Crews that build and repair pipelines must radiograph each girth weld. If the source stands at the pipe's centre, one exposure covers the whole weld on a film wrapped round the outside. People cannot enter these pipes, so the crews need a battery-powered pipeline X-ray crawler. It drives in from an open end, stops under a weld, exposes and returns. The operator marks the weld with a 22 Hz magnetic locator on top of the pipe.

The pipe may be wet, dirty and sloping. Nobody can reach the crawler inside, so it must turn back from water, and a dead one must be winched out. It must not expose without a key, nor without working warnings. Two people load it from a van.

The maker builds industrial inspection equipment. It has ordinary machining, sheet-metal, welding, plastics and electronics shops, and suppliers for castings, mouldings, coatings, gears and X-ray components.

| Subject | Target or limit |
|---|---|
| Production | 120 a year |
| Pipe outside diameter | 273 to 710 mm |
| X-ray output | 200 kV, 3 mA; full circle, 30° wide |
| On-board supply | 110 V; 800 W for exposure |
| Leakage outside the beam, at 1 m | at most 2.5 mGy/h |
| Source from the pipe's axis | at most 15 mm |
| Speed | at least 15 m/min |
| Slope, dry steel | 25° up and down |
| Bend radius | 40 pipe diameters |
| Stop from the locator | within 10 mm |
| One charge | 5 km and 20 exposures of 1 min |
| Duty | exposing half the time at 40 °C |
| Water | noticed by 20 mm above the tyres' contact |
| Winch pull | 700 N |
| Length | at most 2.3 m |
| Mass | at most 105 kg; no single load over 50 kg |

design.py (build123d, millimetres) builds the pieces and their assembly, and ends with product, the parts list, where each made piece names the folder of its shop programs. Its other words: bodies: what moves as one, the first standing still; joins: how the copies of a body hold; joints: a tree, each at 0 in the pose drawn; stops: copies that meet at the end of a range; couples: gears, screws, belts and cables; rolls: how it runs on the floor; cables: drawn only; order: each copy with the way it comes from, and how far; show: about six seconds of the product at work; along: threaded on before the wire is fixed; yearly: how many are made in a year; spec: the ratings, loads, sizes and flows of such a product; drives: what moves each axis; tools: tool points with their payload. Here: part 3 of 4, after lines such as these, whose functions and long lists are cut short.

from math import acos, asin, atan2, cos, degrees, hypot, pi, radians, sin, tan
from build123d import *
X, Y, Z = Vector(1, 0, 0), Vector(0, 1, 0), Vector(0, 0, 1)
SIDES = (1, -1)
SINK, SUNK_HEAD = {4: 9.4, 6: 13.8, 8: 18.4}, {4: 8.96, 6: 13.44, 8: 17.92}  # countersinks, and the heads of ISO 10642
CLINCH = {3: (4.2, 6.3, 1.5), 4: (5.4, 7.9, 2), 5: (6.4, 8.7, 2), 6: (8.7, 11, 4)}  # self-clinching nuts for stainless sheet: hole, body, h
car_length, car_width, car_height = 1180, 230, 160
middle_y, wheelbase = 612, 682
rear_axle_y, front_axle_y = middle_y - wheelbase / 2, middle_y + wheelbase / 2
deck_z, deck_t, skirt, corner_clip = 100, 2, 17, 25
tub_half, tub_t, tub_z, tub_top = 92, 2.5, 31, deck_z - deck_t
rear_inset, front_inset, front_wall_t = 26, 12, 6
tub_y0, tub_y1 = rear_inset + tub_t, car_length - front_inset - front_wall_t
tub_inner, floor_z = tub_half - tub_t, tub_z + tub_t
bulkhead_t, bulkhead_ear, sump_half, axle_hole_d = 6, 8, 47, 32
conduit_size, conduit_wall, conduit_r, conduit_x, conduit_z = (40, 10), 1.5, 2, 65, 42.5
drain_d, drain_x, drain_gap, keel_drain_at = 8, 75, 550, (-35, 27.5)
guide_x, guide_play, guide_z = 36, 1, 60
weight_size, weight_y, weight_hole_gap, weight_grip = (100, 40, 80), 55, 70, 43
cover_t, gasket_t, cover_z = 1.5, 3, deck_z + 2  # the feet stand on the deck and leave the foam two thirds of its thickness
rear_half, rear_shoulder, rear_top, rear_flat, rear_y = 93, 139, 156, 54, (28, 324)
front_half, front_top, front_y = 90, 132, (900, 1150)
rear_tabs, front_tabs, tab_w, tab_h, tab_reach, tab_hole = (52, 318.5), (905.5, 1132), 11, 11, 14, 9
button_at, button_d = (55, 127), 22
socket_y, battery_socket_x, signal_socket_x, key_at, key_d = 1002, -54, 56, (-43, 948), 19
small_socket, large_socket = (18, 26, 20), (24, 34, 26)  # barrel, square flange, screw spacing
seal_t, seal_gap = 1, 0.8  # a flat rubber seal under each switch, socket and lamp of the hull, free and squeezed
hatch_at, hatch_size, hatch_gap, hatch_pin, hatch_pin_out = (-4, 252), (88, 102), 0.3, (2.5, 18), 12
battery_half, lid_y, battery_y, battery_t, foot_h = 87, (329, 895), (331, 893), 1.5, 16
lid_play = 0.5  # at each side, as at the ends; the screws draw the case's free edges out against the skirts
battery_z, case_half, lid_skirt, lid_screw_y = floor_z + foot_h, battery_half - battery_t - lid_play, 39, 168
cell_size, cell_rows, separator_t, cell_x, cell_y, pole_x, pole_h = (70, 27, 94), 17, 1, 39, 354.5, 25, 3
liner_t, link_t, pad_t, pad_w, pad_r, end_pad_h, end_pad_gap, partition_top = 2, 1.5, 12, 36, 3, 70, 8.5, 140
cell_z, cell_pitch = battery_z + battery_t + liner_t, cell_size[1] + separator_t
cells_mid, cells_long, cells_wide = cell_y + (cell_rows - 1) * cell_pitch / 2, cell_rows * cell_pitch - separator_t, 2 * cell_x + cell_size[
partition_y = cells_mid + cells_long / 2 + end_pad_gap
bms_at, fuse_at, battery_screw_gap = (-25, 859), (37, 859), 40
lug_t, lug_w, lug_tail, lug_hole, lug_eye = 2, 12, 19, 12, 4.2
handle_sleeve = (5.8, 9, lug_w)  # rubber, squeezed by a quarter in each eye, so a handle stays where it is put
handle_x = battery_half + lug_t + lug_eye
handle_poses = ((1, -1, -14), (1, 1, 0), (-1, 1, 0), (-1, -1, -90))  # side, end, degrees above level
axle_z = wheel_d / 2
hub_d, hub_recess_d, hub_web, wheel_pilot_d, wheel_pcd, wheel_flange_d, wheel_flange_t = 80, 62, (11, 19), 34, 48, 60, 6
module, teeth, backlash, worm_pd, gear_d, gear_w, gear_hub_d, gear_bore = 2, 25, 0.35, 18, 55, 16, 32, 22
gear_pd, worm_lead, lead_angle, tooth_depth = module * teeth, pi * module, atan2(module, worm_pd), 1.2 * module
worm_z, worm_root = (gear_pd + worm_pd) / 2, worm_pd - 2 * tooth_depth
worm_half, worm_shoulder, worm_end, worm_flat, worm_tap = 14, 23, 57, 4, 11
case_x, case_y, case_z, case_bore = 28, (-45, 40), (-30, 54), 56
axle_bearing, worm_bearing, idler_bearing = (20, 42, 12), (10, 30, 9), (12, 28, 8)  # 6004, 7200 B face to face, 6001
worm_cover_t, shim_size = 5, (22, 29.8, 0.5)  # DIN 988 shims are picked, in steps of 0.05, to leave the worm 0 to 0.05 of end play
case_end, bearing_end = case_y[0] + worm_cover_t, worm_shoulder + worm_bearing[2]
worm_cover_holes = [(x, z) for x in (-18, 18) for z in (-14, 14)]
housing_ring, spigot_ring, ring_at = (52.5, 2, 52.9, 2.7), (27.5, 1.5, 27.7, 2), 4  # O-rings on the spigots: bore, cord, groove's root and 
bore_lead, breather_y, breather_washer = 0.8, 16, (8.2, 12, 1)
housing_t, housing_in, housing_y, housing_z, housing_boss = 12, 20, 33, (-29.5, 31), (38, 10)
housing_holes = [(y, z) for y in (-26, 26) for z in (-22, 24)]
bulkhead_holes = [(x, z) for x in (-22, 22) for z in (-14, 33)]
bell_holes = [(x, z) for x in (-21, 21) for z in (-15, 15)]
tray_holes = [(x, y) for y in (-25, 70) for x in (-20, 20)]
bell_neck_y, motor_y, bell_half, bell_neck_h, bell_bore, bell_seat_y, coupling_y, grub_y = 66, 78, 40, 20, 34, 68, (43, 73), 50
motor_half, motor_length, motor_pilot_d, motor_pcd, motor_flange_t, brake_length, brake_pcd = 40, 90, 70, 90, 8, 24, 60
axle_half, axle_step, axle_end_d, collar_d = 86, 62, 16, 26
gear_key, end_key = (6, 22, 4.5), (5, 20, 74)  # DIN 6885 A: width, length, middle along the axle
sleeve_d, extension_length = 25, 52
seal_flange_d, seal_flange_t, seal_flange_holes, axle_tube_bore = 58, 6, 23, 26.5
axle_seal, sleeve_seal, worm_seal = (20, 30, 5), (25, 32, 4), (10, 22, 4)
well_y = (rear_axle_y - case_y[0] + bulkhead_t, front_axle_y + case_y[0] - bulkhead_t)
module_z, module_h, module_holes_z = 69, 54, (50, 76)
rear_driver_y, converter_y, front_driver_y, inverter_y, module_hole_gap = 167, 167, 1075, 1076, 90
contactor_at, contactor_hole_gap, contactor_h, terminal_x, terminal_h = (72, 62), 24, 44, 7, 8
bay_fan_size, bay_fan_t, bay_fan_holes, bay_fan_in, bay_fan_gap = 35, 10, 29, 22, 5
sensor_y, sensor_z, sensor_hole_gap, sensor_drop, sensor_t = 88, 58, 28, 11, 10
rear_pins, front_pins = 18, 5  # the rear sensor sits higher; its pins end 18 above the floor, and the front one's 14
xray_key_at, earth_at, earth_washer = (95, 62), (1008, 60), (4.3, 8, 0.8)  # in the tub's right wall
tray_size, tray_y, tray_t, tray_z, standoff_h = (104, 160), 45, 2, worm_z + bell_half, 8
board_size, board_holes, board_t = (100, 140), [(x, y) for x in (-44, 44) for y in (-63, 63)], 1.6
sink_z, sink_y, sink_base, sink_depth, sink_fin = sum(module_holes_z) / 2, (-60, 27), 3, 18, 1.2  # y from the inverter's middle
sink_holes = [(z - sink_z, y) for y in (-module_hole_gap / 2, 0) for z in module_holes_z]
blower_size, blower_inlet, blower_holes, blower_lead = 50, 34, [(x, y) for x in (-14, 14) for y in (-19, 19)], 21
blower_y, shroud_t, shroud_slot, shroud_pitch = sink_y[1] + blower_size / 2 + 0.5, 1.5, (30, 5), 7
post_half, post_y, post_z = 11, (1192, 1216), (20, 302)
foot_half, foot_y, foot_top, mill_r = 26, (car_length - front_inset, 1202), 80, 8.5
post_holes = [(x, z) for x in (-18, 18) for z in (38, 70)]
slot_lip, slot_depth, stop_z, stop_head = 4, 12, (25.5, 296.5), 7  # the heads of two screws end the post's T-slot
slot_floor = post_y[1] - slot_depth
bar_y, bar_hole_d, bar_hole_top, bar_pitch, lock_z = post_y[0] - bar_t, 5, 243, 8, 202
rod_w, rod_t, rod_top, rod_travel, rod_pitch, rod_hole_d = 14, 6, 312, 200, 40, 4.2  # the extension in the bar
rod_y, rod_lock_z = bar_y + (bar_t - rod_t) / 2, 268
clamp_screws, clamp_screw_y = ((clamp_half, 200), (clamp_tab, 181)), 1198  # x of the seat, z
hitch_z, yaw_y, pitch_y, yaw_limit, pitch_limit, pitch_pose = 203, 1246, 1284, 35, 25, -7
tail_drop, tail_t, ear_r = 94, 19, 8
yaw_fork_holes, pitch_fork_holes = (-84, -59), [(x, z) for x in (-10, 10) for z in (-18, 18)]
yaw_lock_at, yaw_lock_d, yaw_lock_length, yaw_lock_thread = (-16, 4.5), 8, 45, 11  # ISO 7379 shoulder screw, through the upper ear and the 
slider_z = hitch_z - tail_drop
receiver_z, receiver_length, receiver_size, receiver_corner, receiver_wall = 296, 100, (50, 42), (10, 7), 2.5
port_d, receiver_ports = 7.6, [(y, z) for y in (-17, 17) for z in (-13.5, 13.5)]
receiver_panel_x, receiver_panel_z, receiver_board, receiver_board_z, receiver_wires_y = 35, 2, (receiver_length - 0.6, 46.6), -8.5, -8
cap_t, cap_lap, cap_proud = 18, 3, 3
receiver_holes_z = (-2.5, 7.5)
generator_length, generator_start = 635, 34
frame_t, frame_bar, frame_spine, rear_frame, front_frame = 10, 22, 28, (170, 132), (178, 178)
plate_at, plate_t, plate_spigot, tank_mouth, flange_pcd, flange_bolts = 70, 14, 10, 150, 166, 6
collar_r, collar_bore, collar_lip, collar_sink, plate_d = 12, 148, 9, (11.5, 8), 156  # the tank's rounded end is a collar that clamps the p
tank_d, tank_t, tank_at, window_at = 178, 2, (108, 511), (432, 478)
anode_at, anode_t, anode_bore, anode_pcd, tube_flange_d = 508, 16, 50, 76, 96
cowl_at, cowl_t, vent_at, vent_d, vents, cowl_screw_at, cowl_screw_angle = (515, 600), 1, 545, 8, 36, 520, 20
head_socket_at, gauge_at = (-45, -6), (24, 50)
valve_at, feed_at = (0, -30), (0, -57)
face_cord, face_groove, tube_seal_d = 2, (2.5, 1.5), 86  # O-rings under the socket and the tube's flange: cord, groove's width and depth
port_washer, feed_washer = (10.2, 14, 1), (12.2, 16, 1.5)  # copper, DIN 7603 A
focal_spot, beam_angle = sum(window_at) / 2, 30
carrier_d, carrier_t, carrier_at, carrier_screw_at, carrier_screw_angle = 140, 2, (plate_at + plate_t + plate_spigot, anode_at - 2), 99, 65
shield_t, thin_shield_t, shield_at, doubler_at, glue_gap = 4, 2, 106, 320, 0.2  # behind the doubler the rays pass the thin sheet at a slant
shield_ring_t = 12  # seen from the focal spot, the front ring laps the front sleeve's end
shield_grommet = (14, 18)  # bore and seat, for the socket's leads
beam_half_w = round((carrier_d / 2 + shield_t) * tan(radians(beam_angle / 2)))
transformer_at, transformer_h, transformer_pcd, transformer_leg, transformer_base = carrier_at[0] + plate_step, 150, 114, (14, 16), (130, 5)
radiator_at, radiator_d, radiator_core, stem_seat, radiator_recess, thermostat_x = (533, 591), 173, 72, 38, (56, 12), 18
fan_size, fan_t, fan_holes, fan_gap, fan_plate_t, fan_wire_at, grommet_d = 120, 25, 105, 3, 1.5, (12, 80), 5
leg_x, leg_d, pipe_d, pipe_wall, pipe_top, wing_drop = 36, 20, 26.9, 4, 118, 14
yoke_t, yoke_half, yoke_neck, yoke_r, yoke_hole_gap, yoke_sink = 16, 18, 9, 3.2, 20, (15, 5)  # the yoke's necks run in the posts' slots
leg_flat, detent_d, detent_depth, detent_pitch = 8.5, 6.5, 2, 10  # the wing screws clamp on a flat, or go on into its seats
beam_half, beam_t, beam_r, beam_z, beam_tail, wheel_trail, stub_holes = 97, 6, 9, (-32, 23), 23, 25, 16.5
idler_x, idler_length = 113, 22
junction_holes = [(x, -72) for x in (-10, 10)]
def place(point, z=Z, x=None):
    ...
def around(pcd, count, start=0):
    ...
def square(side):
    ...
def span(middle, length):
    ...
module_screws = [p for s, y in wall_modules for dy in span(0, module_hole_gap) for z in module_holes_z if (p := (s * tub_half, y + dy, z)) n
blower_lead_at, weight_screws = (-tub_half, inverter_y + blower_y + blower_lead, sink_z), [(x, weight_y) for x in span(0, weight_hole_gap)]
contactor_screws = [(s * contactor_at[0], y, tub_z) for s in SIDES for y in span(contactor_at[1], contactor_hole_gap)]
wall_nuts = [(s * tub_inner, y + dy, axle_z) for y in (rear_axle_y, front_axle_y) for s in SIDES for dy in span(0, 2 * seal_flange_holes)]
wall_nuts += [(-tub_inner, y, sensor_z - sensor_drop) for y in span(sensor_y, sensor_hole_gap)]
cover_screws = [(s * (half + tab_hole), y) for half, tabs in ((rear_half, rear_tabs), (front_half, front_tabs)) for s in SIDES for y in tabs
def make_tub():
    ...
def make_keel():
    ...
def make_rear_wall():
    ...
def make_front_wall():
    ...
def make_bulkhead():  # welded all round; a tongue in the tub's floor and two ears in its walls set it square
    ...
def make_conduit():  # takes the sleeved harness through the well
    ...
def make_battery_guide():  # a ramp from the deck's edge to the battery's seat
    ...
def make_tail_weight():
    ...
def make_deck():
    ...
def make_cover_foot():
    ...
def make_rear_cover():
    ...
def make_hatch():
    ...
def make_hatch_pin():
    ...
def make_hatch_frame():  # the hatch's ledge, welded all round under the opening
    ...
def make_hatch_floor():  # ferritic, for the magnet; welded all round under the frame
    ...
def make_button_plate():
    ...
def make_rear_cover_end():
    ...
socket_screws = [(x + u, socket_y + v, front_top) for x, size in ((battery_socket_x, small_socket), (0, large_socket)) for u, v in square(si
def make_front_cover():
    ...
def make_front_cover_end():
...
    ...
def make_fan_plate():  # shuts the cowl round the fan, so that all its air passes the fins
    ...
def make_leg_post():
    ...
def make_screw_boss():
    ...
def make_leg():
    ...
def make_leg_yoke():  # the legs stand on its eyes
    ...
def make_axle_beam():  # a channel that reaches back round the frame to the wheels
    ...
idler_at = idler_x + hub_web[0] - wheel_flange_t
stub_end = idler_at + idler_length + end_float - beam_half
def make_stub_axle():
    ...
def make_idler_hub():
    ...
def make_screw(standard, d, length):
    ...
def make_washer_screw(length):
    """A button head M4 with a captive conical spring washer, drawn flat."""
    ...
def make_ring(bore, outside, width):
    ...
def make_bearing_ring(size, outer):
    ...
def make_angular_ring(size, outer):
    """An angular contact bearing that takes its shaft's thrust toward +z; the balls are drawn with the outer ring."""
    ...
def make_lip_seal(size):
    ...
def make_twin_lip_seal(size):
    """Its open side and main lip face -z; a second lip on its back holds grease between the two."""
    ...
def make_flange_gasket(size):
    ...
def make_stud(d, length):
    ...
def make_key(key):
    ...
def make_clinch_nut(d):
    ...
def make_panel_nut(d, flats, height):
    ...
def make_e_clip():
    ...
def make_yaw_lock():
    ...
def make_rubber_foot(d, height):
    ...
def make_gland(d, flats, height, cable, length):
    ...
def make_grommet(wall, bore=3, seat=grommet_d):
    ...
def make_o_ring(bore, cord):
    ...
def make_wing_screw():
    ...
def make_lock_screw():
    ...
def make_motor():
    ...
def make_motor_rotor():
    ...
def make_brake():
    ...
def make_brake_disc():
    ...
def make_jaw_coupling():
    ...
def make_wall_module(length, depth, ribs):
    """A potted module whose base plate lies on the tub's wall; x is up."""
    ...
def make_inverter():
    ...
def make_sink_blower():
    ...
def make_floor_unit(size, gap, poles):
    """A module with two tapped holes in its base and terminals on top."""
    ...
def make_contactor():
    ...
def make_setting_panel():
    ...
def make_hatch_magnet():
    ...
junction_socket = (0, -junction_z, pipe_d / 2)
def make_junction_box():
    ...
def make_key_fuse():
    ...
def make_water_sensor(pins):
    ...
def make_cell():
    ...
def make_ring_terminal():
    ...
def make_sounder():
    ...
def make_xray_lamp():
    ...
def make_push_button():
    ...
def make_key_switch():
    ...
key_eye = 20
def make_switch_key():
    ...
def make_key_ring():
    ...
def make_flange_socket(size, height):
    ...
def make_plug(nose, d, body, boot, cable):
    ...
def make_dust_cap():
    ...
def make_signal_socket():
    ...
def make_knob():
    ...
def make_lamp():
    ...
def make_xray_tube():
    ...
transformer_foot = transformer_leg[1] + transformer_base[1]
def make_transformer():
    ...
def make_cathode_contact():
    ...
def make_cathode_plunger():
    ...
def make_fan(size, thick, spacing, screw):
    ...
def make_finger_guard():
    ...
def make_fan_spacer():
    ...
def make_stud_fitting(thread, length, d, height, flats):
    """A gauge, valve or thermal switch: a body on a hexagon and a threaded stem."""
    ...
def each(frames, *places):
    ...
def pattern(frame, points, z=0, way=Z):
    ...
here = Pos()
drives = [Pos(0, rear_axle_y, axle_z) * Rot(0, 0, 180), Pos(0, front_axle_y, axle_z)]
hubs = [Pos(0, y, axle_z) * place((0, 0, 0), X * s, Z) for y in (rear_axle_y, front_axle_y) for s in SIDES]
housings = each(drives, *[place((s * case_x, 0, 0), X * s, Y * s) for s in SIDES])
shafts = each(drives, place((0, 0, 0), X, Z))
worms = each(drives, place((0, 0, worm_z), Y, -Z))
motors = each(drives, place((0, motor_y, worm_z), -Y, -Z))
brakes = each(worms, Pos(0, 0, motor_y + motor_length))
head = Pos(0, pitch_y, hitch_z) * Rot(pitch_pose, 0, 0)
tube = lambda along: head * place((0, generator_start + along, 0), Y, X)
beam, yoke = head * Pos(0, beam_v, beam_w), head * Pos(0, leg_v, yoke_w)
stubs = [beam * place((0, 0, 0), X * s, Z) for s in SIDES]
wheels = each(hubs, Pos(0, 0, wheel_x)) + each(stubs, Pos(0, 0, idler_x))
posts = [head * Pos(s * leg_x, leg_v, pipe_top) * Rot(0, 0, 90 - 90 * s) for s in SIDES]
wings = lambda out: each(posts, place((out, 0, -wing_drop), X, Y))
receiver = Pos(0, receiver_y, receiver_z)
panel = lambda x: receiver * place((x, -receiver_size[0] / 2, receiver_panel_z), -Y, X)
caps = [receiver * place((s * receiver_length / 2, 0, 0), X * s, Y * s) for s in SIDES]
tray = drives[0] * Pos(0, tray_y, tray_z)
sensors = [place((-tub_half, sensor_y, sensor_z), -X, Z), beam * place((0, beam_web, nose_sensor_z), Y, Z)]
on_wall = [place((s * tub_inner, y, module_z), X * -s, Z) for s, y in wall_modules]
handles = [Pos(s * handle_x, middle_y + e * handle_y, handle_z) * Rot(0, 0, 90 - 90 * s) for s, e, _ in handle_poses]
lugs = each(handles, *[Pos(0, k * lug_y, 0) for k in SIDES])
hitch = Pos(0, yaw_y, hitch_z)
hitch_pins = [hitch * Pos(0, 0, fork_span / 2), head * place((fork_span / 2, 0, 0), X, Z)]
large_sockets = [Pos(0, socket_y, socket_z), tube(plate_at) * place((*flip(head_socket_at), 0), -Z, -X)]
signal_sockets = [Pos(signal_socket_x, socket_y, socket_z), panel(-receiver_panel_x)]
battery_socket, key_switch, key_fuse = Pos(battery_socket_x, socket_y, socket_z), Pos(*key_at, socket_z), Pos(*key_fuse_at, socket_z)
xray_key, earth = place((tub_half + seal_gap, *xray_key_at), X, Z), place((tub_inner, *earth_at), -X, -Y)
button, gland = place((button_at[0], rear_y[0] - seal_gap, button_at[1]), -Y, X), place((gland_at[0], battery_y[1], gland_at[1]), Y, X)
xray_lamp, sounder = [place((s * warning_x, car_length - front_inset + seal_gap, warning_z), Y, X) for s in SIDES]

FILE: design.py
cell_top = cell_z + cell_size[2] + pole_h
cell_links = [(0, cell_y, 0)] + [(s * (cell_x + pole_x * (-1) ** k), cell_y + (k + 0.5) * cell_pitch, 90) for s in SIDES for k in range(cell_rows - 1)]
anode_face, fan_plate_at, recess_at = anode_at + anode_t, radiator_at[1] + fan_gap, radiator_at[1] - radiator_recess[1]
fan = tube(fan_plate_at + fan_plate_t) * Rot(0, 0, 45)
*ports, feed = [tube(plate_at) * place((*flip(p), 0), -Z) for p in (gauge_at, valve_at, feed_at)]
keypad, junction = Pos(*hatch_at, rear_top - 2 * cover_t), tube(generator_length + frame_t)
hatch_corner = Pos(*hatch_at, rear_top) * Pos(-hatch_size[0] / 2, -hatch_size[1] / 2, 0)
sink = place((-tub_half, inverter_y, sink_z), -X, Z)
blower = sink * Pos(0, blower_y, sink_depth)
keel_drain = place((keel_drain_at[0], car_length - front_inset, keel_drain_at[1]), Y, X)
lid_screws = [place((s * battery_half, y, side_screw_z), X * s, Z) for s in SIDES for y in lid_ys]
bay_fan = Pos(bay_fan_in - tub_inner, inverter_y, module_z + module_h / 2)
behind = lambda depth: place((0, 0, -depth), -Z, X)
below = lambda d: (SINK[d] - SUNK_HEAD[d]) / 2

at = {
    "Clinch nut": [place((x, y, tub_top), -Z, X) for x, y in cover_screws] + each(lugs, place((case_half - battery_t - handle_x, 0, -lug_hole), -X, Z)) + each(lid_screws, behind(2 * battery_t + lid_play)),
    "Conduit": [place((s * conduit_x, middle_y, conduit_z), Y, X) for s in SIDES],
    "Battery guide": [Pos(s * guide_x, y, 0) * Rot(0, 0, angle) for y, angle in zip(well_y, (0, 180)) for s in SIDES],
    "Drain screw": [keel_drain * Pos(0, 0, 1)], "Lid screw": lid_screws,
    "Weight nut": pattern(here, weight_screws, tub_z, -Z), "Weight screw": pattern(here, weight_screws, floor_z + weight_grip),
    "Wall nut": [place(p, X * (-1 if p[0] > 0 else 1)) for p in wall_nuts], "Socket nut": [place((x, y, z - cover_t), -Z) for x, y, z in socket_screws],
    "Bulkhead": drives, "Gear case": drives, "Motor flange": each(drives, Pos(0, 0, worm_z)), "Bearing housing": housings,
    "Axle": shafts, "Worm wheel": shafts, "Worm": worms, "Jaw coupling": worms, "Motor": motors, "Brake": brakes,
    "Axle bearing": each(housings, Pos(0, 0, housing_in - case_x)),
    "Axle seal": each(housings, Pos(0, 0, housing_t - axle_seal[2])),
    "Worm bearing": each(worms, behind(worm_shoulder), Pos(0, 0, worm_shoulder)),
    "Worm seal": each(worms, Pos(0, 0, coupling_y[0] - 1 - worm_seal[2])),
    "Worm washer": each(worms, behind(bearing_end)), "Worm screw": each(worms, behind(bearing_end + 1.2)), "Worm shim": each(worms, behind(bearing_end)), "Worm cover": drives,
    "Worm cover screw": each(drives, *[place((x, case_y[0] + below(4), worm_z + z), -Y, X) for x, z in worm_cover_holes]),
    "Housing seal": each(housings, Pos(0, 0, -ring_at)), "Spigot seal": each(worms, Pos(0, 0, case_end + ring_at), Pos(0, 0, case_y[1] - ring_at)),
    "Breather washer": each(drives, Pos(0, breather_y, case_z[1])), "Breather plug": each(drives, Pos(0, breather_y, case_z[1] + breather_washer[2])),
    "Support ring": each(shafts, Pos(0, 0, housing_in - 2)),
    "Gear key": each(shafts, place((gear_bore / 2 - 0.6 * gear_key[0], 0, gear_key[2]), X, Z)),
    "End key": each(hubs, place((axle_end_d / 2 - 0.6 * end_key[0], 0, end_key[2]), X, Z)),
    "Coupling screw": each(worms, place((-worm_flat - 10, 0, grub_y), -X, Z)),
    "Housing screw": [p for h in housings for p in pattern(h, housing_holes, housing_t)],
    "Flange screw": each(drives, *[place((x, bell_seat_y, worm_z + z), Y, X) for x, z in bell_holes]),
    "Motor screw": [p for m in motors for p in pattern(m, around(motor_pcd, 4, 45), -motor_flange_t, -Z)],
    "Brake screw": [p for b in brakes for p in pattern(b, around(brake_pcd, 3), brake_length - 6)],

    "Case screw": each(drives, *[place((x, case_y[0] - bulkhead_t + below(6), z), -Y, X) for x, z in bulkhead_holes]),
    "Seal flange": each(hubs, Pos(0, 0, tub_half)),
    "Sleeve seal": each(hubs, behind(-tub_half - seal_flange_t)),  # main lip outward, against water and grit
    "Seal screw": each(hubs, *[Pos(0, s * seal_flange_holes, tub_half + seal_flange_t) for s in SIDES]),
    "Axle extension": each(hubs, Pos(0, 0, axle_step)),
    "Axle washer": each(hubs, Pos(0, 0, axle_step + extension_length)),
    "Axle screw": each(hubs, Pos(0, 0, axle_step + extension_length + 2)),
    "Wheel hub": wheels, "Tyre": wheels,
    "Wheel screw": [p for w in wheels for p in pattern(w, around(wheel_pcd, 4, 45), hub_web[1])],
    "Motor driver": [on_wall[0], on_wall[2]],
    "Contactor": [Pos(s * contactor_at[0], contactor_at[1], floor_z) for s in SIDES],
    "Module screw": [place(p, X * (1 if p[0] > 0 else -1)) for p in module_screws] + [place(p, -Z) for p in contactor_screws + battery_screws],
    "Bay fan spacer": pattern(bay_fan, square(bay_fan_holes)), "Bay fan screw": pattern(bay_fan, square(bay_fan_holes), bay_fan_gap + bay_fan_t),
    "Sink screw": pattern(sink, sink_holes, sink_depth + shroud_t), "Blower screw": pattern(blower, blower_holes, shroud_t),
    "Junction screw": pattern(junction, junction_holes, -frame_t, -Z),
    "Rear water sensor": sensors[:1], "Front water sensor": sensors[1:],
    "Sensor screw": each(sensors, *[Pos(-sensor_drop, y, sensor_t) for y in span(0, sensor_hole_gap)]),
    "Tray spacer": pattern(drives[0], tray_holes[:2], case_z[1]),
    "Long tray screw": pattern(drives[0], tray_holes[:2], tray_z + tray_t),
    "Tray screw": pattern(drives[0], tray_holes[2:], tray_z + tray_t),
    "Standoff": pattern(tray, board_holes),
    "Board screw": pattern(tray, board_holes, standoff_h + board_t),
    "Front cover end": [Pos(0, front_y[0], 0), Pos(0, front_y[1] - cover_t, 0)],
    "Cover foot": [Pos(x, y, deck_z) * Rot(0, 0, 0 if x > 0 else 180) * Pos(-tab_hole, 0, 0) for x, y in cover_screws],
    "Cover screw": pattern(here, cover_screws, deck_z + cover_t),
    "Head socket": large_sockets, "Head plug": each(large_sockets, Pos(0, 0, 14)),
    "Signal socket": signal_sockets, "Signal plug": each([*signal_sockets, feed * Pos(0, 0, feed_washer[2])], Pos(0, 0, 12)) + [junction * place(junction_socket, Y)],
    "Socket screw": pattern(battery_socket, square(small_socket[2]), 2.5) + pattern(large_sockets[0], square(large_socket[2]), 2.5),
    "Tank socket screw": pattern(large_sockets[1], square(large_socket[2]), 2.5),
    "Cell": [Pos(s * cell_x, cell_y + k * cell_pitch, cell_z) * Rot(0, 0, 180 * k) for s in SIDES for k in range(cell_rows)],
    "Cell link": [Pos(x, y, cell_top) * Rot(0, 0, angle) for x, y, angle in cell_links],
    "Cell liner": [Pos(0, cells_mid, z) for z in (battery_z + battery_t, car_height - battery_t - liner_t)],
    "Cell pad": [place((s * (case_half - battery_t), cells_mid, cell_z + 52), X * -s, Z) for s in SIDES] + [place((s * cell_x, cells_mid, car_height - battery_t - liner_t), -Z, X) for s in SIDES],
    "End pad": [place((0, y, cell_z + cell_size[2] / 2), way, Z) for y, way in ((battery_y[0] + battery_t, Y), (partition_y, -Y))],
    "Cell separator": [place((0, cell_y + cell_size[1] / 2 + k * cell_pitch, cell_z + (liner_t + cell_size[2]) / 2), Y, Z) for k in range(cell_rows - 1)],
    "Pole screw": [Pos(s * cell_x + e * pole_x, cell_y + k * cell_pitch, cell_top + link_t) for s in SIDES for e in SIDES for k in range(cell_rows)],
    "Ring terminal": [Pos(s * (cell_x + pole_x), cell_y + (cell_rows - 1) * cell_pitch, cell_top) for s in SIDES],
    "Button nut": [button * behind(seal_gap + cover_t), *each([sounder, xray_lamp], behind(seal_gap + front_wall_t))],
    "Key switch nut": [key_switch * behind(seal_gap + cover_t), xray_key * behind(seal_gap + tub_t)],
    **{name: each(frames, Pos(0, 0, -seal_gap)) for name, frames in (("Button seal", [button, sounder, xray_lamp]), ("Key seal", [key_switch, xray_key]), ("Panel seal", [key_fuse, signal_sockets[0]]),
                                                                     ("Battery socket gasket", [battery_socket]), ("Head socket gasket", large_sockets[:1]))},
    "Battery foot": [Pos(x, middle_y + y, battery_z) for x in (-30, 30) for y in (-240, 240)],
    "Battery bumper": [place((s * case_half, middle_y + y, 75), X * -s) for s in SIDES for y in (-240, 240)],
    "Handle": [h * Rot(0, -pose[2], 0) for h, pose in zip(handles, handle_poses)],
    "Handle lug": lugs, "Handle sleeve": each(lugs, place((0, -lug_w / 2, 0), Y)),
    "Lug screw": each(lugs, place((-lug_eye, 0, -lug_hole), X, Z)),
    "Post screw": [place((x, foot_y[1], z), Y) for x, z in post_holes],
    **{name: [place((0, slot_floor, z), Y)] for name, z in zip(("Lower stop screw", "Upper stop screw"), stop_z)},
    **{name: [place((s * x, clamp_screw_y, z), X * s) for s in SIDES] for name, (x, z) in zip(("Clamp screw", "Clamp tab screw"), clamp_screws)},
    "Yaw fork screw": [place((0, post_y[1] + tail_t, hitch_z + z), Y) for z in yaw_fork_holes],
    "Pitch fork screw": pattern(tube(0), pitch_fork_holes),
    "Hitch pin": hitch_pins, "Pin clip": each(hitch_pins, Pos(0, 0, clip_groove[1] + 0.05)), "Yaw lock": [hitch * Pos(*yaw_lock_at, lower_ear)],
    "Receiver cap": caps,
    "Cap screw": [p for c in caps for p in pattern(c, receiver_ports, cap_t - cap_lap - below(4))],
    "Receiver screw": [place((0, rod_y + rod_t - below(4), receiver_z + z), Y) for z in receiver_holes_z],
    "Extension nut": [place((0, bar_y, rod_lock_z), -Y)], "Extension screw": [place((0, bar_y - CLINCH[4][2], rod_lock_z), -Y)],
    "Frame screw": pattern(tube(-frame_t), rear_frame_holes, 0, -Z) + pattern(tube(generator_length), front_frame_holes, frame_t),
    "Guard screw": pattern(tube(6.5), rear_struts, 0, -Z) + pattern(tube(generator_length - 6.5), front_struts),
    "Rear strut": pattern(tube(plate_at), rear_struts, 0, -Z),
    "Front strut": pattern(tube(anode_face), front_struts),
    "Port washer": ports,
    "Tank screw": pattern(tube(plate_at), around(flange_pcd, flange_bolts), collar_sink[1], -Z),
    "Transformer screw": pattern(tube(transformer_at), around(transformer_pcd, 4, 45), transformer_foot),
    "Carrier screw": [tube(carrier_screw_at) * place((x, y, 0), Vector(x, y)) for x, y in around(carrier_d, 4, carrier_screw_angle)],
    "Tube screw": pattern(tube(anode_face), around(anode_pcd, 4, 45)),
    "Radiator fin": [tube(radiator_at[0]) * Rot(0, 0, angle) for angle in fin_angles],
    "Radiator screw": [tube(recess_at)], "Fan spacer": pattern(tube(anode_face), fan_screws), "Fan screw": pattern(fan, square(fan_holes), fan_t + 2),
    "Cowl screw": [tube(cowl_screw_at) * place((x, y, 0), Vector(x, y)) for x, y in around(tank_d, 4, cowl_screw_angle)],
    "Leg post": posts, "Leg": posts,
    "Screw boss": wings(pipe_d / 2), "Wing screw": wings(leg_flat),
    "Leg screw": pattern(yoke, [(s * leg_x, 0) for s in SIDES], yoke_sink[1], -Z), "Yoke screw": pattern(junction, yoke_holes, -frame_t, -Z),
    "Stub axle": each(stubs, Pos(0, 0, beam_half)),
    "Stub screw": each(stubs, *[Pos(s * stub_holes, 0, beam_half + 6) for s in SIDES]),
    "Idler hub": each(stubs, Pos(0, 0, idler_at)),
    "Idler bearing": each(stubs, behind(-idler_at - idler_bearing[2]), Pos(0, 0, idler_at + idler_length - idler_bearing[2])),
    "Idler washer": each(stubs, Pos(0, 0, beam_half + stub_end)),
    "Idler screw": each(stubs, Pos(0, 0, beam_half + stub_end + 1.2)),
}

screws = {  # stainless A2 with threadlocker; the yaw fork's and the extension's, which are loosened for setting, are greased
    "Coupling screw": ("ISO4026", 4, 10), "Housing screw": ("ISO4762", 5, 20), "Flange screw": ("ISO4762", 5, 35), "Motor screw": ("ISO4762", 6, 20), "Brake screw": ("ISO4762", 4, 25),
    "Case screw": ("ISO10642", 6, 20), "Axle screw": ("ISO4762", 6, 45), "Wheel screw": ("ISO4762", 5, 14), "Module screw": ("ISO7380", 4, 8), "Drain screw": ("ISO4762", 5, 6),
    "Sensor screw": ("ISO7380", 4, 16), "Long tray screw": ("ISO7380", 4, 30), "Tray screw": ("ISO7380", 4, 8), "Board screw": ("ISO7045", 3, 6), "Blower screw": ("ISO7380", 3, 6),
    "Cover screw": ("ISO7045", 5, 6), "Socket screw": ("ISO7380", 3, 8), "Lug screw": ("ISO7380", 5, 8), "Lid screw": ("ISO7380", 5, 6), "Post screw": ("ISO4762", 6, 40), "Clamp screw": ("ISO4762", 5, 16),
    "Yaw fork screw": ("ISO4762", 6, 30), "Pitch fork screw": ("ISO4762", 6, 20), "Cap screw": ("ISO10642", 4, 25), "Receiver screw": ("ISO10642", 4, 12), "Frame screw": ("ISO7380", 8, 25),
    "Guard screw": ("ISO4762", 6, 20), "Tank screw": ("ISO7380", 6, 20), "Transformer screw": ("ISO4762", 6, 30), "Tube screw": ("ISO4762", 6, 25), "Radiator screw": ("ISO4762", 8, 20),
    "Fan screw": ("ISO7380", 4, 35), "Cowl screw": ("ISO7380", 3, 6), "Leg screw": ("ISO7380", 8, 25), "Stub screw": ("ISO4762", 5, 12), "Idler screw": ("ISO7380", 5, 10),
    "Tank socket screw": ("ISO7380", 3, 8), "Bay fan screw": ("ISO7380", 3, 20), "Carrier screw": ("ISO7380", 4, 8), "Worm screw": ("ISO7380", 5, 10), "Worm cover screw": ("ISO10642", 4, 12),
    "Sink screw": ("ISO7380", 4, 30), "Junction screw": ("ISO7380", 6, 16), "Weight screw": ("ISO4762", 6, 50), "Yoke screw": ("ISO4762", 6, 20), "Extension screw": ("ISO7380", 4, 8),
    "Clamp tab screw": ("ISO4762", 5, 12), "Lower stop screw": ("ISO4762", 4, 25), "Upper stop screw": ("ISO4762", 4, 10),
}
washer_screws = {"Seal screw": 12, "Pole screw": 8}  # lengths


def copies(name, piece=None):
    piece = make_screw(*screws[name]) if piece is None else piece
    return [p * piece for p in at[name]]


if __name__ == "__main__":
    assembly = Compound(children=[
        make_tub(),  # Tub-1
        make_keel(),  # Keel-1
        Pos(0, rear_inset, 0) * make_rear_wall(),  # Rear wall-1
        Pos(0, tub_y1, 0) * make_front_wall(),  # Front wall-1
        *copies("Bulkhead", make_bulkhead()),  # Bulkhead
        *copies("Conduit", make_conduit()),  # Conduit
        *copies("Battery guide", make_battery_guide()),  # Battery guide
        keel_drain * make_ring(5.2, 9, 1),  # Drain washer-1
        *copies("Drain screw"),  # Drain screw
        make_deck(),  # Deck-1
        *copies("Clinch nut", make_clinch_nut(5)),  # Clinch nut
        *copies("Wall nut", make_clinch_nut(4)),  # Wall nut
        *copies("Weight nut", make_clinch_nut(6)),  # Weight nut
        Pos(0, weight_y, floor_z) * make_tail_weight(),  # Tail weight-1
        *copies("Weight screw"),  # Weight screw
        earth * Pos(0, 0, -tub_t) * make_stud(4, 10),  # Earth stud-1
        earth * make_ring(*earth_washer),  # Earth washer-1
        earth * Pos(0, 0, earth_washer[2]) * make_ring_terminal(),  # Earth terminal-1
        earth * Pos(0, 0, earth_washer[2] + link_t) * make_panel_nut(4, 7, 3.2),  # Earth nut-1
        *copies("Gear case", make_gear_case()),  # Gear case
        *copies("Bearing housing", make_bearing_housing()),  # Bearing housing
        *copies("Axle bearing", make_bearing_ring(axle_bearing, True)),  # Axle bearing outer
        *copies("Axle bearing", make_bearing_ring(axle_bearing, False)),  # Axle bearing inner
        *copies("Axle seal", make_lip_seal(axle_seal)),  # Axle seal
        *copies("Housing seal", make_o_ring(*housing_ring[:2])),  # Housing seal
        *copies("Housing screw"),  # Housing screw
        *copies("Axle", make_axle()),  # Axle
        *copies("Worm wheel", make_worm_wheel()),  # Worm wheel
        *copies("Gear key", make_key(gear_key)),  # Gear key
        *copies("Support ring", make_ring(20.1, 27, 2)),  # Support ring
        *copies("Worm", make_worm()),  # Worm
        *copies("Worm bearing", make_angular_ring(worm_bearing, True)),  # Worm bearing outer
        *copies("Worm bearing", make_angular_ring(worm_bearing, False)),  # Worm bearing inner
        *copies("Worm seal", make_lip_seal(worm_seal)),  # Worm seal
        *copies("Worm washer", make_ring(5.3, 15, 1.2)),  # Worm washer
        *copies("Worm screw"),  # Worm screw
        *copies("Worm shim", make_ring(*shim_size)),  # Worm shim
        *copies("Worm cover", make_worm_cover()),  # Worm cover
        *copies("Worm cover screw"),  # Worm cover screw
        *copies("Spigot seal", make_o_ring(*spigot_ring[:2])),  # Spigot seal
        *copies("Breather washer", make_ring(*breather_washer)),  # Breather washer
        *copies("Breather plug", make_stud_fitting(8, 6, 10, 11, 12)),  # Breather plug
        *copies("Motor flange", make_motor_flange()),  # Motor flange
        *copies("Flange screw"),  # Flange screw
        *copies("Jaw coupling", make_jaw_coupling()),  # Jaw coupling
        *copies("Coupling screw"),  # Coupling screw
        *copies("Motor", make_motor()),  # Motor
        *copies("Motor", make_motor_rotor()),  # Motor rotor
        *copies("Motor screw"),  # Motor screw
        *copies("Brake", make_brake()),  # Brake
        *copies("Brake", make_brake_disc()),  # Brake disc
        *copies("Brake screw"),  # Brake screw
        *copies("Case screw"),  # Case screw
        *copies("End key", make_key(end_key)),  # End key
        *copies("Seal flange", make_seal_flange()),  # Seal flange
        *copies("Sleeve seal", make_twin_lip_seal(sleeve_seal)),  # Sleeve seal
        *copies("Seal screw", make_washer_screw(washer_screws["Seal screw"])),  # Seal screw
        *copies("Axle extension", make_axle_extension()),  # Axle extension
        *copies("Axle washer", make_ring(6.6, 25, 2)),  # Axle washer
        *copies("Axle screw"),  # Axle screw
        *copies("Wheel hub", make_wheel_hub()),  # Wheel hub
        *copies("Tyre", make_tyre()),  # Tyre
        *copies("Wheel screw"),  # Wheel screw
        *copies("Motor driver", make_wall_module(118, 33, 7)),  # Motor driver
        on_wall[1] * make_wall_module(113, 28, 5),  # Converter-1
        on_wall[3] * make_inverter(),  # Inverter-1
        *copies("Bay fan spacer", make_ring(3.2, 6, bay_fan_gap)),  # Bay fan spacer
        bay_fan * Pos(0, 0, bay_fan_gap) * make_fan(bay_fan_size, bay_fan_t, bay_fan_holes, 3),  # Bay fan-1
        *copies("Bay fan screw"),  # Bay fan screw
        sink * make_inverter_sink(),  # Inverter sink-1
        sink * Pos(0, 0, sink_depth) * make_sink_shroud(),  # Sink shroud-1
        *copies("Sink screw"),  # Sink screw
        blower * make_sink_blower(),  # Sink blower-1
        *copies("Blower screw"),  # Blower screw
        place(blower_lead_at, X) * make_grommet(tub_t),  # Wall grommet-1
        *copies("Contactor", make_contactor()),  # Contactor
        *copies("Module screw"),  # Module screw
        *copies("Rear water sensor", make_water_sensor(rear_pins)),  # Rear water sensor
        *copies("Front water sensor", make_water_sensor(front_pins)),  # Front water sensor
        *copies("Sensor screw"),  # Sensor screw
        tray * make_tray(),  # Tray-1
        *copies("Tray spacer", make_ring(4.3, 8, tray_z - case_z[1])),  # Tray spacer
        *copies("Long tray screw"),  # Long tray screw
        *copies("Tray screw"),  # Tray screw
        *copies("Standoff", make_ring(3, 4.2, standoff_h)),  # Standoff
        Pos(0, rear_axle_y - tray_y, axle_z + tray_z + standoff_h) * make_control_board(),  # Control board-1
        *copies("Board screw"),  # Board screw
        Pos(0, 0, deck_z) * make_rear_gasket(),  # Rear gasket-1
        make_rear_cover(),  # Rear cover-1
        Pos(0, rear_y[0], 0) * make_button_plate(),  # Button plate-1
        Pos(0, rear_y[1] - cover_t, 0) * make_rear_cover_end(),  # Rear cover end-1
        button * make_push_button(),  # Stop button-1
        keypad * Pos(0, 0, -cover_t) * make_hatch_floor(),  # Hatch floor-1
        keypad * make_hatch_frame(),  # Hatch frame-1
        keypad * make_setting_panel(),  # Setting panel-1
        keypad * make_hatch_magnet(),  # Hatch magnet-1
        keypad * Pos(0, 0, cover_t) * make_hatch(),  # Hatch-1
        hatch_corner * place((-hatch_pin_out, hatch_pin[0], hatch_pin[0] / 2), X) * make_hatch_pin(),  # Hatch pin-1
        sounder * make_sounder(),  # Sounder-1
        xray_lamp * make_xray_lamp(),  # X-ray lamp-1
        xray_key * make_key_switch(),  # X-ray key switch-1
        *copies("Button seal", make_ring(button_d, 26, seal_t)),  # Button seal
        *copies("Button nut", make_panel_nut(button_d, 25, 3)),  # Button nut
        Pos(0, 0, deck_z) * make_front_gasket(),  # Front gasket-1
        make_front_cover(),  # Front cover-1
        *copies("Front cover end", make_front_cover_end()),  # Front cover end
        *copies("Cover foot", make_cover_foot()),  # Cover foot
        *copies("Cover screw"),  # Cover screw
        key_switch * make_key_switch(),  # Key switch-1
        key_switch * make_switch_key(),  # Switch key-1
        key_switch * Pos(0, 0, key_eye) * Rot(45, 0, 0) * Pos(0, -11.6, 0) * make_key_ring(),  # Key ring-1
        *copies("Key switch nut", make_panel_nut(key_d, 22, 3)),  # Key switch nut
        *copies("Key seal", make_ring(key_d, 24, seal_t)),  # Key seal
        *copies("Panel seal", make_ring(12, 16, seal_t)),  # Panel seal
        *copies("Battery socket gasket", make_flange_gasket(small_socket)),  # Battery socket gasket
        *copies("Head socket gasket", make_flange_gasket(large_socket)),  # Head socket gasket
        key_fuse * make_key_fuse(),  # Key fuse-1
        key_fuse * behind(seal_gap + cover_t) * make_panel_nut(12, 15, 3),  # Key fuse nut-1
        battery_socket * make_flange_socket(small_socket, 20),  # Battery socket-1
        battery_socket * Pos(0, 0, 20) * make_plug(small_socket[0] - 4, 19, 24, 18, 8),  # Battery plug-1
        *copies("Head socket", make_flange_socket(large_socket, 14)),  # Head socket
        *copies("Head socket", make_dust_cap()),  # Dust cap
        *copies("Head plug", make_plug(large_socket[0] - 4, 30, 32, 32, 12)),  # Head plug
        *copies("Socket nut", make_clinch_nut(3)),  # Socket nut
        *copies("Socket screw"),  # Socket screw
        *copies("Tank socket screw"),  # Tank socket screw
        *copies("Signal socket", make_signal_socket()),  # Signal socket
        signal_sockets[0] * behind(seal_gap + cover_t) * make_panel_nut(12, 15, 3),  # Signal socket nut-1
        *copies("Signal plug", make_plug(10, 13, 17, 10, 6)),  # Signal plug
        make_battery_case(),  # Battery case-1
        Pos(0, battery_y[0], 0) * make_battery_rear(),  # Battery rear-1
        Pos(0, battery_y[1] - battery_t, 0) * make_battery_front(),  # Battery front-1
        make_battery_lid(),  # Battery lid-1
        Pos(0, lid_y[0], 0) * make_lid_rear(),  # Lid rear-1
        Pos(0, lid_y[1] - battery_t, 0) * make_lid_front(),  # Lid front-1
        Pos(0, 0, car_height - battery_t - gasket_t) * make_lid_gasket(),  # Lid gasket-1
        *copies("Lid screw"),  # Lid screw
        Pos(0, partition_y, 0) * make_battery_partition(),  # Battery partition-1
        *copies("Cell liner", make_cell_liner()),  # Cell liner
        Pos(0, cells_mid, cell_z) * make_cell_frame(),  # Cell frame-1
        *copies("Cell pad", make_cell_pad()),  # Cell pad
        *copies("End pad", make_end_pad()),  # End pad
        *copies("Cell separator", make_cell_separator()),  # Cell separator
        *copies("Cell", make_cell()),  # Cell
        *copies("Cell link", make_cell_link()),  # Cell link
        *copies("Ring terminal", make_ring_terminal()),  # Ring terminal
        *copies("Pole screw", make_washer_screw(washer_screws["Pole screw"])),  # Pole screw
        Pos(*bms_at, battery_z + battery_t) * make_floor_unit((100, 60, 20), battery_screw_gap, [(-35, -18), (-35, 18)]),  # Battery protection-1
        Pos(*fuse_at, battery_z + battery_t) * make_floor_unit((22, 60, 24), battery_screw_gap, [(0, -22), (0, 22)]),  # Fuse holder-1
        gland * make_gland(16, 19, 25, 8, 8),  # Battery gland-1
        gland * behind(battery_t) * make_panel_nut(16, 20, 4),  # Gland nut-1
        *copies("Battery foot", make_rubber_foot(20, foot_h)),  # Battery foot
        *copies("Battery bumper", make_rubber_foot(12, 4)),  # Battery bumper
        *copies("Handle", make_handle()),  # Handle
        *copies("Handle lug", make_handle_lug()),  # Handle lug
        *copies("Handle sleeve", make_ring(*handle_sleeve)),  # Handle sleeve
        *copies("Lug screw"),  # Lug screw
        make_post(),  # Post-1
        *copies("Post screw"),  # Post screw
        *copies("Lower stop screw"),  # Lower stop screw
        *copies("Upper stop screw"),  # Upper stop screw
        make_bar_clamp(),  # Bar clamp-1
        *copies("Clamp screw"),  # Clamp screw
        *copies("Clamp tab screw"),  # Clamp tab screw
        place((0, bar_y, lock_z), -Y) * make_lock_screw(),  # Lock screw-1
        Pos(0, bar_y, 0) * make_receiver_bar(),  # Receiver bar-1
        *copies("Extension nut", make_clinch_nut(4)),  # Extension nut
        *copies("Extension screw"),  # Extension screw
        Pos(0, rod_y, 0) * make_receiver_extension(),  # Receiver extension-1
        *copies("Receiver screw"),  # Receiver screw
        receiver * make_receiver_body(),  # Receiver body-1
        receiver * Pos(0, 0, receiver_board_z) * make_receiver_board(),  # Receiver board-1
        *copies("Receiver cap", make_receiver_cap()),  # Receiver cap
        *copies("Cap screw"),  # Cap screw
        panel(receiver_panel_x) * make_knob(),  # Sensitivity knob-1
        panel(0) * make_lamp(),  # Receiver lamp-1
        Pos(0, post_y[1] - slot_lip, slider_z) * make_slider(),  # Slider-1
        hitch * make_yaw_fork(),  # Yaw fork-1
        *copies("Yaw fork screw"),  # Yaw fork screw
        hitch * make_cross(),  # Cross-1
        *copies("Yaw lock", make_yaw_lock()),  # Yaw lock
        head * make_pitch_fork(),  # Pitch fork-1
        *copies("Pitch fork screw"),  # Pitch fork screw
        *copies("Hitch pin", make_hitch_pin()),  # Hitch pin
        *copies("Pin clip", make_e_clip()),  # Pin clip
        tube(-frame_t) * make_holder_frame(),  # Holder frame-1
        tube(generator_length) * make_front_holder_frame(),  # Front holder frame-1
        *copies("Frame screw"),  # Frame screw
        tube(0) * make_guard_ring(),  # Guard ring-1
        tube(generator_length) * Rot(0, 180, 0) * make_front_guard_ring(),  # Front guard ring-1
        *copies("Guard screw"),  # Guard screw
        *copies("Rear strut", make_rear_strut()),  # Rear strut
        *copies("Front strut", make_front_strut()),  # Front strut
        tube(plate_at) * make_rear_plate(),  # Rear plate-1
        tube(plate_at + sum(o_ring_groove[1:]) / 2) * make_o_ring(145, 3),  # Tank seal-1

        large_sockets[1] * Pos(0, 0, -face_groove[1] / 2) * make_o_ring(large_socket[0], face_cord),  # Socket seal-1
        tube(anode_at + face_groove[1] / 2) * make_o_ring(tube_seal_d, face_cord),  # Tube seal-1
        *copies("Port washer", make_ring(*port_washer)),  # Port washer
        feed * make_ring(*feed_washer),  # Feed washer-1
        tube(plate_at) * make_tank_collar(),  # Tank collar-1
        *copies("Tank screw"),  # Tank screw
        ports[0] * Pos(0, 0, port_washer[2]) * make_stud_fitting(10, 12, 28, 20, 14),  # Pressure gauge-1
        ports[1] * Pos(0, 0, port_washer[2]) * make_stud_fitting(10, 12, 9, 20, 14),  # Gas valve-1
        tube(transformer_at) * make_transformer(),  # Transformer-1
        *copies("Transformer screw"),  # Transformer screw
        tube(transformer_at + transformer_h) * make_cathode_contact(),  # Cathode contact-1
        tube(transformer_at + transformer_h) * make_cathode_plunger(),  # Cathode plunger-1
        tube(carrier_at[0]) * make_shield_carrier(),  # Shield carrier-1
        *copies("Carrier screw"),  # Carrier screw
        tube(shield_at) * make_rear_shield(),  # Rear shield-1
        tube(doubler_at) * make_shield_doubler(),  # Shield doubler-1
        tube(focal_spot + beam_half_w) * make_front_shield(),  # Front shield-1
        tube(transformer_at) * make_rear_shield_disc(),  # Rear shield disc-1
        tube(transformer_at) * Pos(*flip(head_socket_at), 0) * make_grommet(thin_shield_t, *shield_grommet),  # Shield grommet-1
        tube(transformer_at) * Pos(*flip(feed_at), 0) * make_grommet(thin_shield_t),  # Feed grommet-1
        tube(anode_at - shield_ring_t) * make_front_shield_ring(),  # Front shield ring-1
        tube(plate_at + plate_t) * make_tank_flange(),  # Tank flange-1
        tube(tank_at[0]) * make_tank(),  # Tank-1
        tube(anode_at) * make_anode_plate(),  # Anode plate-1
        tube(anode_at) * make_xray_tube(),  # X-ray tube-1
        *copies("Tube screw"),  # Tube screw
        feed * Pos(0, 0, feed_washer[2]) * make_signal_socket(),  # Feed-through-1
        tube(recess_at) * Pos(thermostat_x, 0, 0) * make_stud_fitting(4, 5, 16, 11, 14),  # Thermal switch-1
        tube(radiator_at[0]) * make_radiator(),  # Radiator-1
        *copies("Radiator fin", make_radiator_fin()),  # Radiator fin
        *copies("Radiator screw"),  # Radiator screw
        *copies("Fan spacer", make_fan_spacer()),  # Fan spacer
        tube(fan_plate_at) * make_fan_plate(),  # Fan plate-1
        tube(fan_plate_at) * Pos(*fan_wire_at, 0) * make_grommet(fan_plate_t),  # Grommet-1
        fan * make_fan(fan_size, fan_t, fan_holes, 4),  # Fan-1
        fan * Pos(0, 0, fan_t) * make_finger_guard(),  # Finger guard-1
        *copies("Fan screw"),  # Fan screw
        tube(cowl_at[0]) * make_cowl(),  # Cowl-1
        *copies("Cowl screw"),  # Cowl screw
        *copies("Leg post", make_leg_post()),  # Leg post
        *copies("Screw boss", make_screw_boss()),  # Screw boss
        *copies("Wing screw", make_wing_screw()),  # Wing screw
        junction * make_junction_box(),  # Junction box-1
        *copies("Junction screw"),  # Junction screw
        *copies("Leg", make_leg()),  # Leg
        yoke * make_leg_yoke(),  # Leg yoke-1
        *copies("Leg screw"),  # Leg screw
        *copies("Yoke screw"),  # Yoke screw
        beam * make_axle_beam(),  # Axle beam-1
        *copies("Stub axle", make_stub_axle()),  # Stub axle
        *copies("Stub screw"),  # Stub screw
        *copies("Idler hub", make_idler_hub()),  # Idler hub
        *copies("Idler bearing", make_bearing_ring(idler_bearing, True)),  # Idler bearing outer
        *copies("Idler bearing", make_bearing_ring(idler_bearing, False)),  # Idler bearing inner
        *copies("Idler washer", make_ring(5.3, 15, 1.2)),  # Idler washer
        *copies("Idler screw"),  # Idler screw
    ])


# ---------------------------------------------------------------- the product
def named(piece, *numbers):
    return [f"{piece}-{n}" for n in numbers or range(1, len(at[piece]) + 1)]


def run(piece, first, last):
    return named(piece, *range(first, last + 1))


def spot(frame, *point):
    return (frame * Pos(*point)).position


def axis(frame, way=Z):
    return spot(frame, *way) - frame.position


def put(parts, way=None, travel=40, **more):
    parts = [parts] if isinstance(parts, str) else parts
    return {"put": parts} if way is None else {"put": parts, "from": way, "travel": travel, **more}


def fit(piece, first=1, last=None, travel=None, way=Z):
    """Steps that bring copies in along their own axes."""
    steps = {}
    for n in range(first, (last or len(at[piece])) + 1):
        toward = axis(at[piece][n - 1], way)
        steps.setdefault(tuple(round(v, 3) + 0 for v in toward), put([], toward, travel or screws[piece][2] + 5))["put"].append(f"{piece}-{n}")
    return list(steps.values())


def group(name, steps, way, travel, **more):
    return [{"group": name, "steps": steps}, put("@" + name, way, travel, **more)]


def rings(bearing, n):
    return [f"{bearing} outer-{n}", f"{bearing} inner-{n}"]


def drive_steps(n):
    """The wheel goes in first; the worm, with its near bearing, is screwed in through the throat; the far bearing follows from the other end, and is shimmed."""
    frame, k = drives[n - 1], 2 * n - 1
    along, across = axis(frame, Y), axis(frame, X)
    steps = [put(f"Gear case-{n}"),
             *group(f"axle {n}", [put(f"Axle-{n}"), *fit("Gear key", n, n, 10), put(f"Worm wheel-{n}", across, 100), put(f"Support ring-{n}", across, 75),
                                  *[put(rings("Axle bearing", h), axis(housings[h - 1]), 70) for h in (k, k + 1)]], across, 120)]
    for h in (k, k + 1):
        out = axis(housings[h - 1])
        steps += group(f"housing {h}", [put(f"Bearing housing-{h}"), put(f"Axle seal-{h}", out, 25), put(f"Housing seal-{h}", -out, 10)], out, 75) + fit("Housing screw", 4 * h - 3, 4 * h)
    steps += [*group(f"worm {n}", [put(f"Worm-{n}"), put(rings("Worm bearing", k + 1), along)], along, 80, lead=worm_lead, at=worms[n - 1].position),
              put(rings("Worm bearing", k), -along, 25), *fit("Worm washer", n, n, 15), *fit("Worm screw", n, n, 25),
              *group(f"motor flange {n}", [put(f"Motor flange-{n}"), put(f"Worm seal-{n}", along, 50), put(f"Spigot seal-{k + 1}", -along, 10)], along, 30), *fit("Flange screw", 4 * n - 3, 4 * n),
              *fit("Worm shim", n, n, 15), *group(f"worm cover {n}", [put(f"Worm cover-{n}"), put(f"Spigot seal-{k}", along, 10)], -along, 15), *fit("Worm cover screw", 4 * n - 3, 4 * n),
              *fit("Breather washer", n, n, 10), *fit("Breather plug", n, n, 10),
              put(f"Jaw coupling-{n}", along, 45), *fit("Coupling screw", n, n, 30), put([f"Motor-{n}", f"Motor rotor-{n}"], along, 30), *fit("Motor screw", 4 * n - 3, 4 * n),
              put([f"Brake-{n}", f"Brake disc-{n}"], along, 25), *fit("Brake screw", 3 * n - 2, 3 * n)]
    return group(f"drive {n}", steps + fit("End key", k, k + 1, 10), Z, 150)


def wheel_steps(n):
    out = axis(wheels[n - 1])
    return group(f"wheel {n}", [put(f"Wheel hub-{n}"), put(f"Tyre-{n}", out)], out, 40) + fit("Wheel screw", 4 * n - 3, 4 * n)


def handle_steps(n):
    steps = [put(f"Handle-{n}")] + [put(f"{piece}-{2 * n - 1 + k}", axis(handles[n - 1], Y) * -s, 16) for k, s in enumerate(SIDES) for piece in ("Handle sleeve", "Handle lug")]
    return group(f"handle {n}", steps, axis(handles[n - 1], X), 20)


def idler_steps(n):
    out = axis(stubs[n - 1])
    return group(f"idler {n}", [put(f"Idler hub-{n}"), put(rings("Idler bearing", 2 * n - 1), -out, 15), put(rings("Idler bearing", 2 * n), out, 15)], out, 30)


ahead, up = axis(head, Y), axis(head)
hull_steps = [put("Tub-1"), put(named("Bulkhead"), Z, 80), put(named("Conduit"), Y, 860), put(named("Battery guide"), Z, 80), put("Rear wall-1", -Y), put("Front wall-1", Y), *fit("Weight nut", travel=10),
              put("Keel-1", -Z), put("Deck-1", Z), put(run("Clinch nut", 1, 8), -Z, 10), *fit("Wall nut", travel=10), put("Earth stud-1", X, 15), put("Drain washer-1", Y, 10), *fit("Drain screw")]
car_steps = [
    put(named("Button seal", 2, 3), Y, 10), put(["Sounder-1", "X-ray lamp-1"], Y, 15), {"put": named("Button nut", 2, 3), "path": [Y * -30, Z * 80]},
    put("Key seal-2", X, 10), put("X-ray key switch-1", X, 30), put("Key switch nut-2", -X, 30), *[put(f"Earth {part}-1", -X, 15) for part in ("washer", "terminal", "nut")], put("Wall grommet-1", -X, 8),
    put(["Motor driver-1", "Converter-1", *named("Contactor")], Z, 80), {"put": ["Motor driver-2"], "path": [X * -6, Z * 80]}, {"put": ["Inverter-1"], "path": [X * 6, Z * 80]},
    *fit("Module screw", 1, 18), put("Inverter sink-1", -Z, 60), *group("shroud", [put("Sink shroud-1"), put("Sink blower-1", X, 20), *fit("Blower screw")], -Z, 60), *fit("Sink screw"),
    *fit("Rear water sensor", travel=20), *fit("Sensor screw", 1, 2), *drive_steps(1), *drive_steps(2), *fit("Case screw"), put("Tail weight-1", Z, 110), *fit("Weight screw", travel=90),
    *fit("Bay fan spacer", travel=15), put("Bay fan-1", Z), *fit("Bay fan screw"),
    *fit("Seal flange", travel=80), *fit("Seal screw", travel=15), *fit("Sleeve seal", travel=15), *fit("Axle extension", travel=45), *fit("Axle washer", travel=10), *fit("Axle screw"),
    *fit("Tray spacer", travel=30), *group("tray", [put("Tray-1"), *fit("Standoff", travel=12, way=-Z)], Z, 30), *fit("Long tray screw"), *fit("Tray screw"), put("Control board-1", Z), *fit("Board screw"),
    put(["Rear gasket-1", "Front gasket-1"], Z, 60),
    *group("rear cover", [put("Rear cover-1"), put("Button plate-1", -Y), put("Rear cover end-1", Y), *fit("Cover foot", 1, 4, 15, X), put("Hatch frame-1", -Z, 60), put("Hatch floor-1", -Z, 60),
                          put("Button seal-1", -Y, 10), put("Stop button-1", -Y), put("Button nut-1", Y), put("Setting panel-1", Z, 15)], Z, 60),
    *group("hatch", [put("Hatch-1"), put("Hatch pin-1", Z, 10), put("Hatch magnet-1", -Z, 10)], Z, 15),
    *group("front cover", [put("Front cover-1"), put("Front cover end-1", -Y), put("Front cover end-2", Y), *fit("Cover foot", 5, 8, 15, X), *fit("Socket nut", travel=10),
                           put(["Key seal-1", *named("Panel seal"), "Battery socket gasket-1", "Head socket gasket-1"], Z, 10),
                           put(["Key switch-1", "Switch key-1", "Key ring-1"], Z), put("Key switch nut-1", -Z), put("Key fuse-1", Z), put("Key fuse nut-1", -Z),
                           put("Battery socket-1", Z), put(["Head socket-1", "Dust cap-1"], Z), *fit("Socket screw"), put("Signal socket-1", Z), put("Signal socket nut-1", -Z)], Z, 60),
    *fit("Cover screw"), *[step for n in range(1, 5) for step in wheel_steps(n)]]
battery_steps = [
    put("Battery case-1"), put("Battery rear-1", -Y), put("Battery front-1", Y), put("Battery partition-1", Z, 130), *fit("Clinch nut", 9, 20, 10),
    put("Cell liner-1", Z, 130), put("Cell frame-1", Z, 130), put(named("End pad"), Z, 130), *[{"put": [pad], "path": [X * -s * 10, Z * 120]} for pad, s in zip(named("Cell pad"), SIDES)],
    put(named("Cell"), Z, 130), put(named("Cell separator"), Z, 130), put(named("Cell link") + named("Ring terminal"), Z, 20), *fit("Pole screw", travel=12),
    put(["Battery protection-1", "Fuse holder-1"], Z, 130), *fit("Module screw", 19, 22), put("Battery gland-1", Y, 20), put("Gland nut-1", -Y, 15),
    *group("battery lid", [put("Battery lid-1"), put("Lid rear-1", -Y), put("Lid front-1", Y), put("Lid gasket-1", -Z, 50), put("Cell liner-2", -Z, 50), put(named("Cell pad", 3, 4), -Z, 50)], Z, 50),
    *fit("Lid screw"), *[step for n in range(1, 5) for step in handle_steps(n)], *fit("Lug screw"), *fit("Battery foot", travel=10, way=-Z), *fit("Battery bumper", travel=10, way=-Z)]
receiver_steps = [
    put("Receiver body-1"), *fit("Signal socket", 2, 2, 15), put(["Sensitivity knob-1", "Receiver lamp-1"], -Y, 15), put("Receiver board-1", X, 105), *fit("Receiver cap", travel=10), *fit("Cap screw"),
    put("Receiver extension-1", Y), *fit("Receiver screw"), *group("bar", [put("Receiver bar-1"), *fit("Extension nut", travel=10)], -Z, 255), *fit("Extension screw")]
support_steps = [
    put("Axle beam-1"), put(named("Leg post"), -ahead), *fit("Screw boss", travel=10), *group("legs", [put("Leg yoke-1"), put(named("Leg"), up, 15), *fit("Leg screw")], -up, 235), *fit("Wing screw", travel=20),
    *fit("Stub axle", travel=15), *fit("Stub screw"), *idler_steps(1), *idler_steps(2), *fit("Idler washer", travel=10), *fit("Idler screw"), *fit("Front water sensor", travel=20), *fit("Sensor screw", 3, 4)]
insert_steps = [
    put("Rear plate-1"), put("Tank seal-1", ahead, 25), *group("shield disc", [put("Rear shield disc-1"), put("Shield grommet-1", ahead, 8), put("Feed grommet-1", ahead, 8)], ahead, 15),
    put("Transformer-1", ahead), *fit("Transformer screw"), put(["Cathode contact-1", "Cathode plunger-1"], ahead, 15),
    *group("shield", [put("Shield carrier-1"), put("Rear shield-1", ahead, 410), put("Shield doubler-1", ahead, 200), put("Front shield-1", ahead)], ahead, 210), *fit("Carrier screw"),
    put([*named("Port washer"), "Feed washer-1", "Socket seal-1"], -ahead, 10), put(["Pressure gauge-1", "Gas valve-1", "Feed-through-1"], -ahead, 15),
    put(["Head socket-2", "Dust cap-2"], -ahead, 20), *fit("Tank socket screw")]
generator_steps = [
    put("Tank-1"), put("Tank flange-1", -ahead), put("Anode plate-1", ahead), put(["Tube seal-1", "Front shield ring-1"], -ahead, 440), put("X-ray tube-1", -ahead, 500), *fit("Tube screw"),
    *group("rear plate", insert_steps, -ahead, 430), put("Tank collar-1", -ahead, 60), *fit("Tank screw"), *fit("Signal plug", 3, 3, 15), *fit("Rear strut", travel=15), *fit("Front strut", travel=15),
    *fit("Fan spacer", travel=10), *group("radiator", [put("Radiator-1"), put(named("Radiator fin"), ahead, 60)], ahead, 100), *fit("Radiator screw"), put("Thermal switch-1", ahead, 20),
    *group("fan plate", [put("Fan plate-1"), put("Grommet-1", ahead, 8)], ahead, 40), put("Fan-1", ahead, 50), put("Finger guard-1", ahead, 30), *fit("Fan screw"),
    put("Cowl-1", ahead, 120), *fit("Cowl screw"), put("Guard ring-1", -ahead, 20), put("Front guard ring-1", ahead, 20), *fit("Guard screw"),
    *group("rear holder", [put("Holder frame-1"), put("Pitch fork-1", -ahead), *fit("Pitch fork screw")], -ahead, 20),
    *group("front holder", [put("Front holder frame-1"), put("Junction box-1", ahead), *fit("Junction screw")], ahead, 20), *fit("Frame screw"), *fit("Signal plug", 4, 4, 15),
    *group("front support", support_steps, ahead, 70), *fit("Yoke screw"), *wheel_steps(5), *wheel_steps(6)]
order = [
    *hull_steps, *car_steps, *group("battery", battery_steps, Z, 135), put("Post-1", Y), *fit("Post screw"), *fit("Lower stop screw"), put("Bar clamp-1", -Y, 20), *fit("Clamp screw"), *fit("Clamp tab screw"),
    put("Slider-1", Z, 200), put("Yaw fork-1", Y), *fit("Yaw fork screw"), *fit("Upper stop screw"), put("Cross-1", Y), *fit("Hitch pin", 1, 1, 60), *fit("Pin clip", 1, 1, 20, -X), *fit("Yaw lock", travel=60),
    *group("receiver", receiver_steps, Z, 280), put("Lock screw-1", -Y, 25), *group("generator", generator_steps, ahead, 40), *fit("Hitch pin", 2, 2, 60), *fit("Pin clip", 2, 2, 20, -X),
    put("Battery plug-1", Z, 15), *fit("Head plug", 1, 1, 15), {"put": ["Head plug-2"], "path": [ahead * -45, X * -10, ahead * -35]}, *fit("Signal plug", 1, 2, 15)]


def made(material, finish, *names, **more):
    return {name: {"folder": name.lower().replace(" ", "_"), "material": material, "finish": finish, **more} for name in names}


def bought(what, finish, grams, **more):
    return {"bought": what, "finish": finish, "grams": grams, **more}
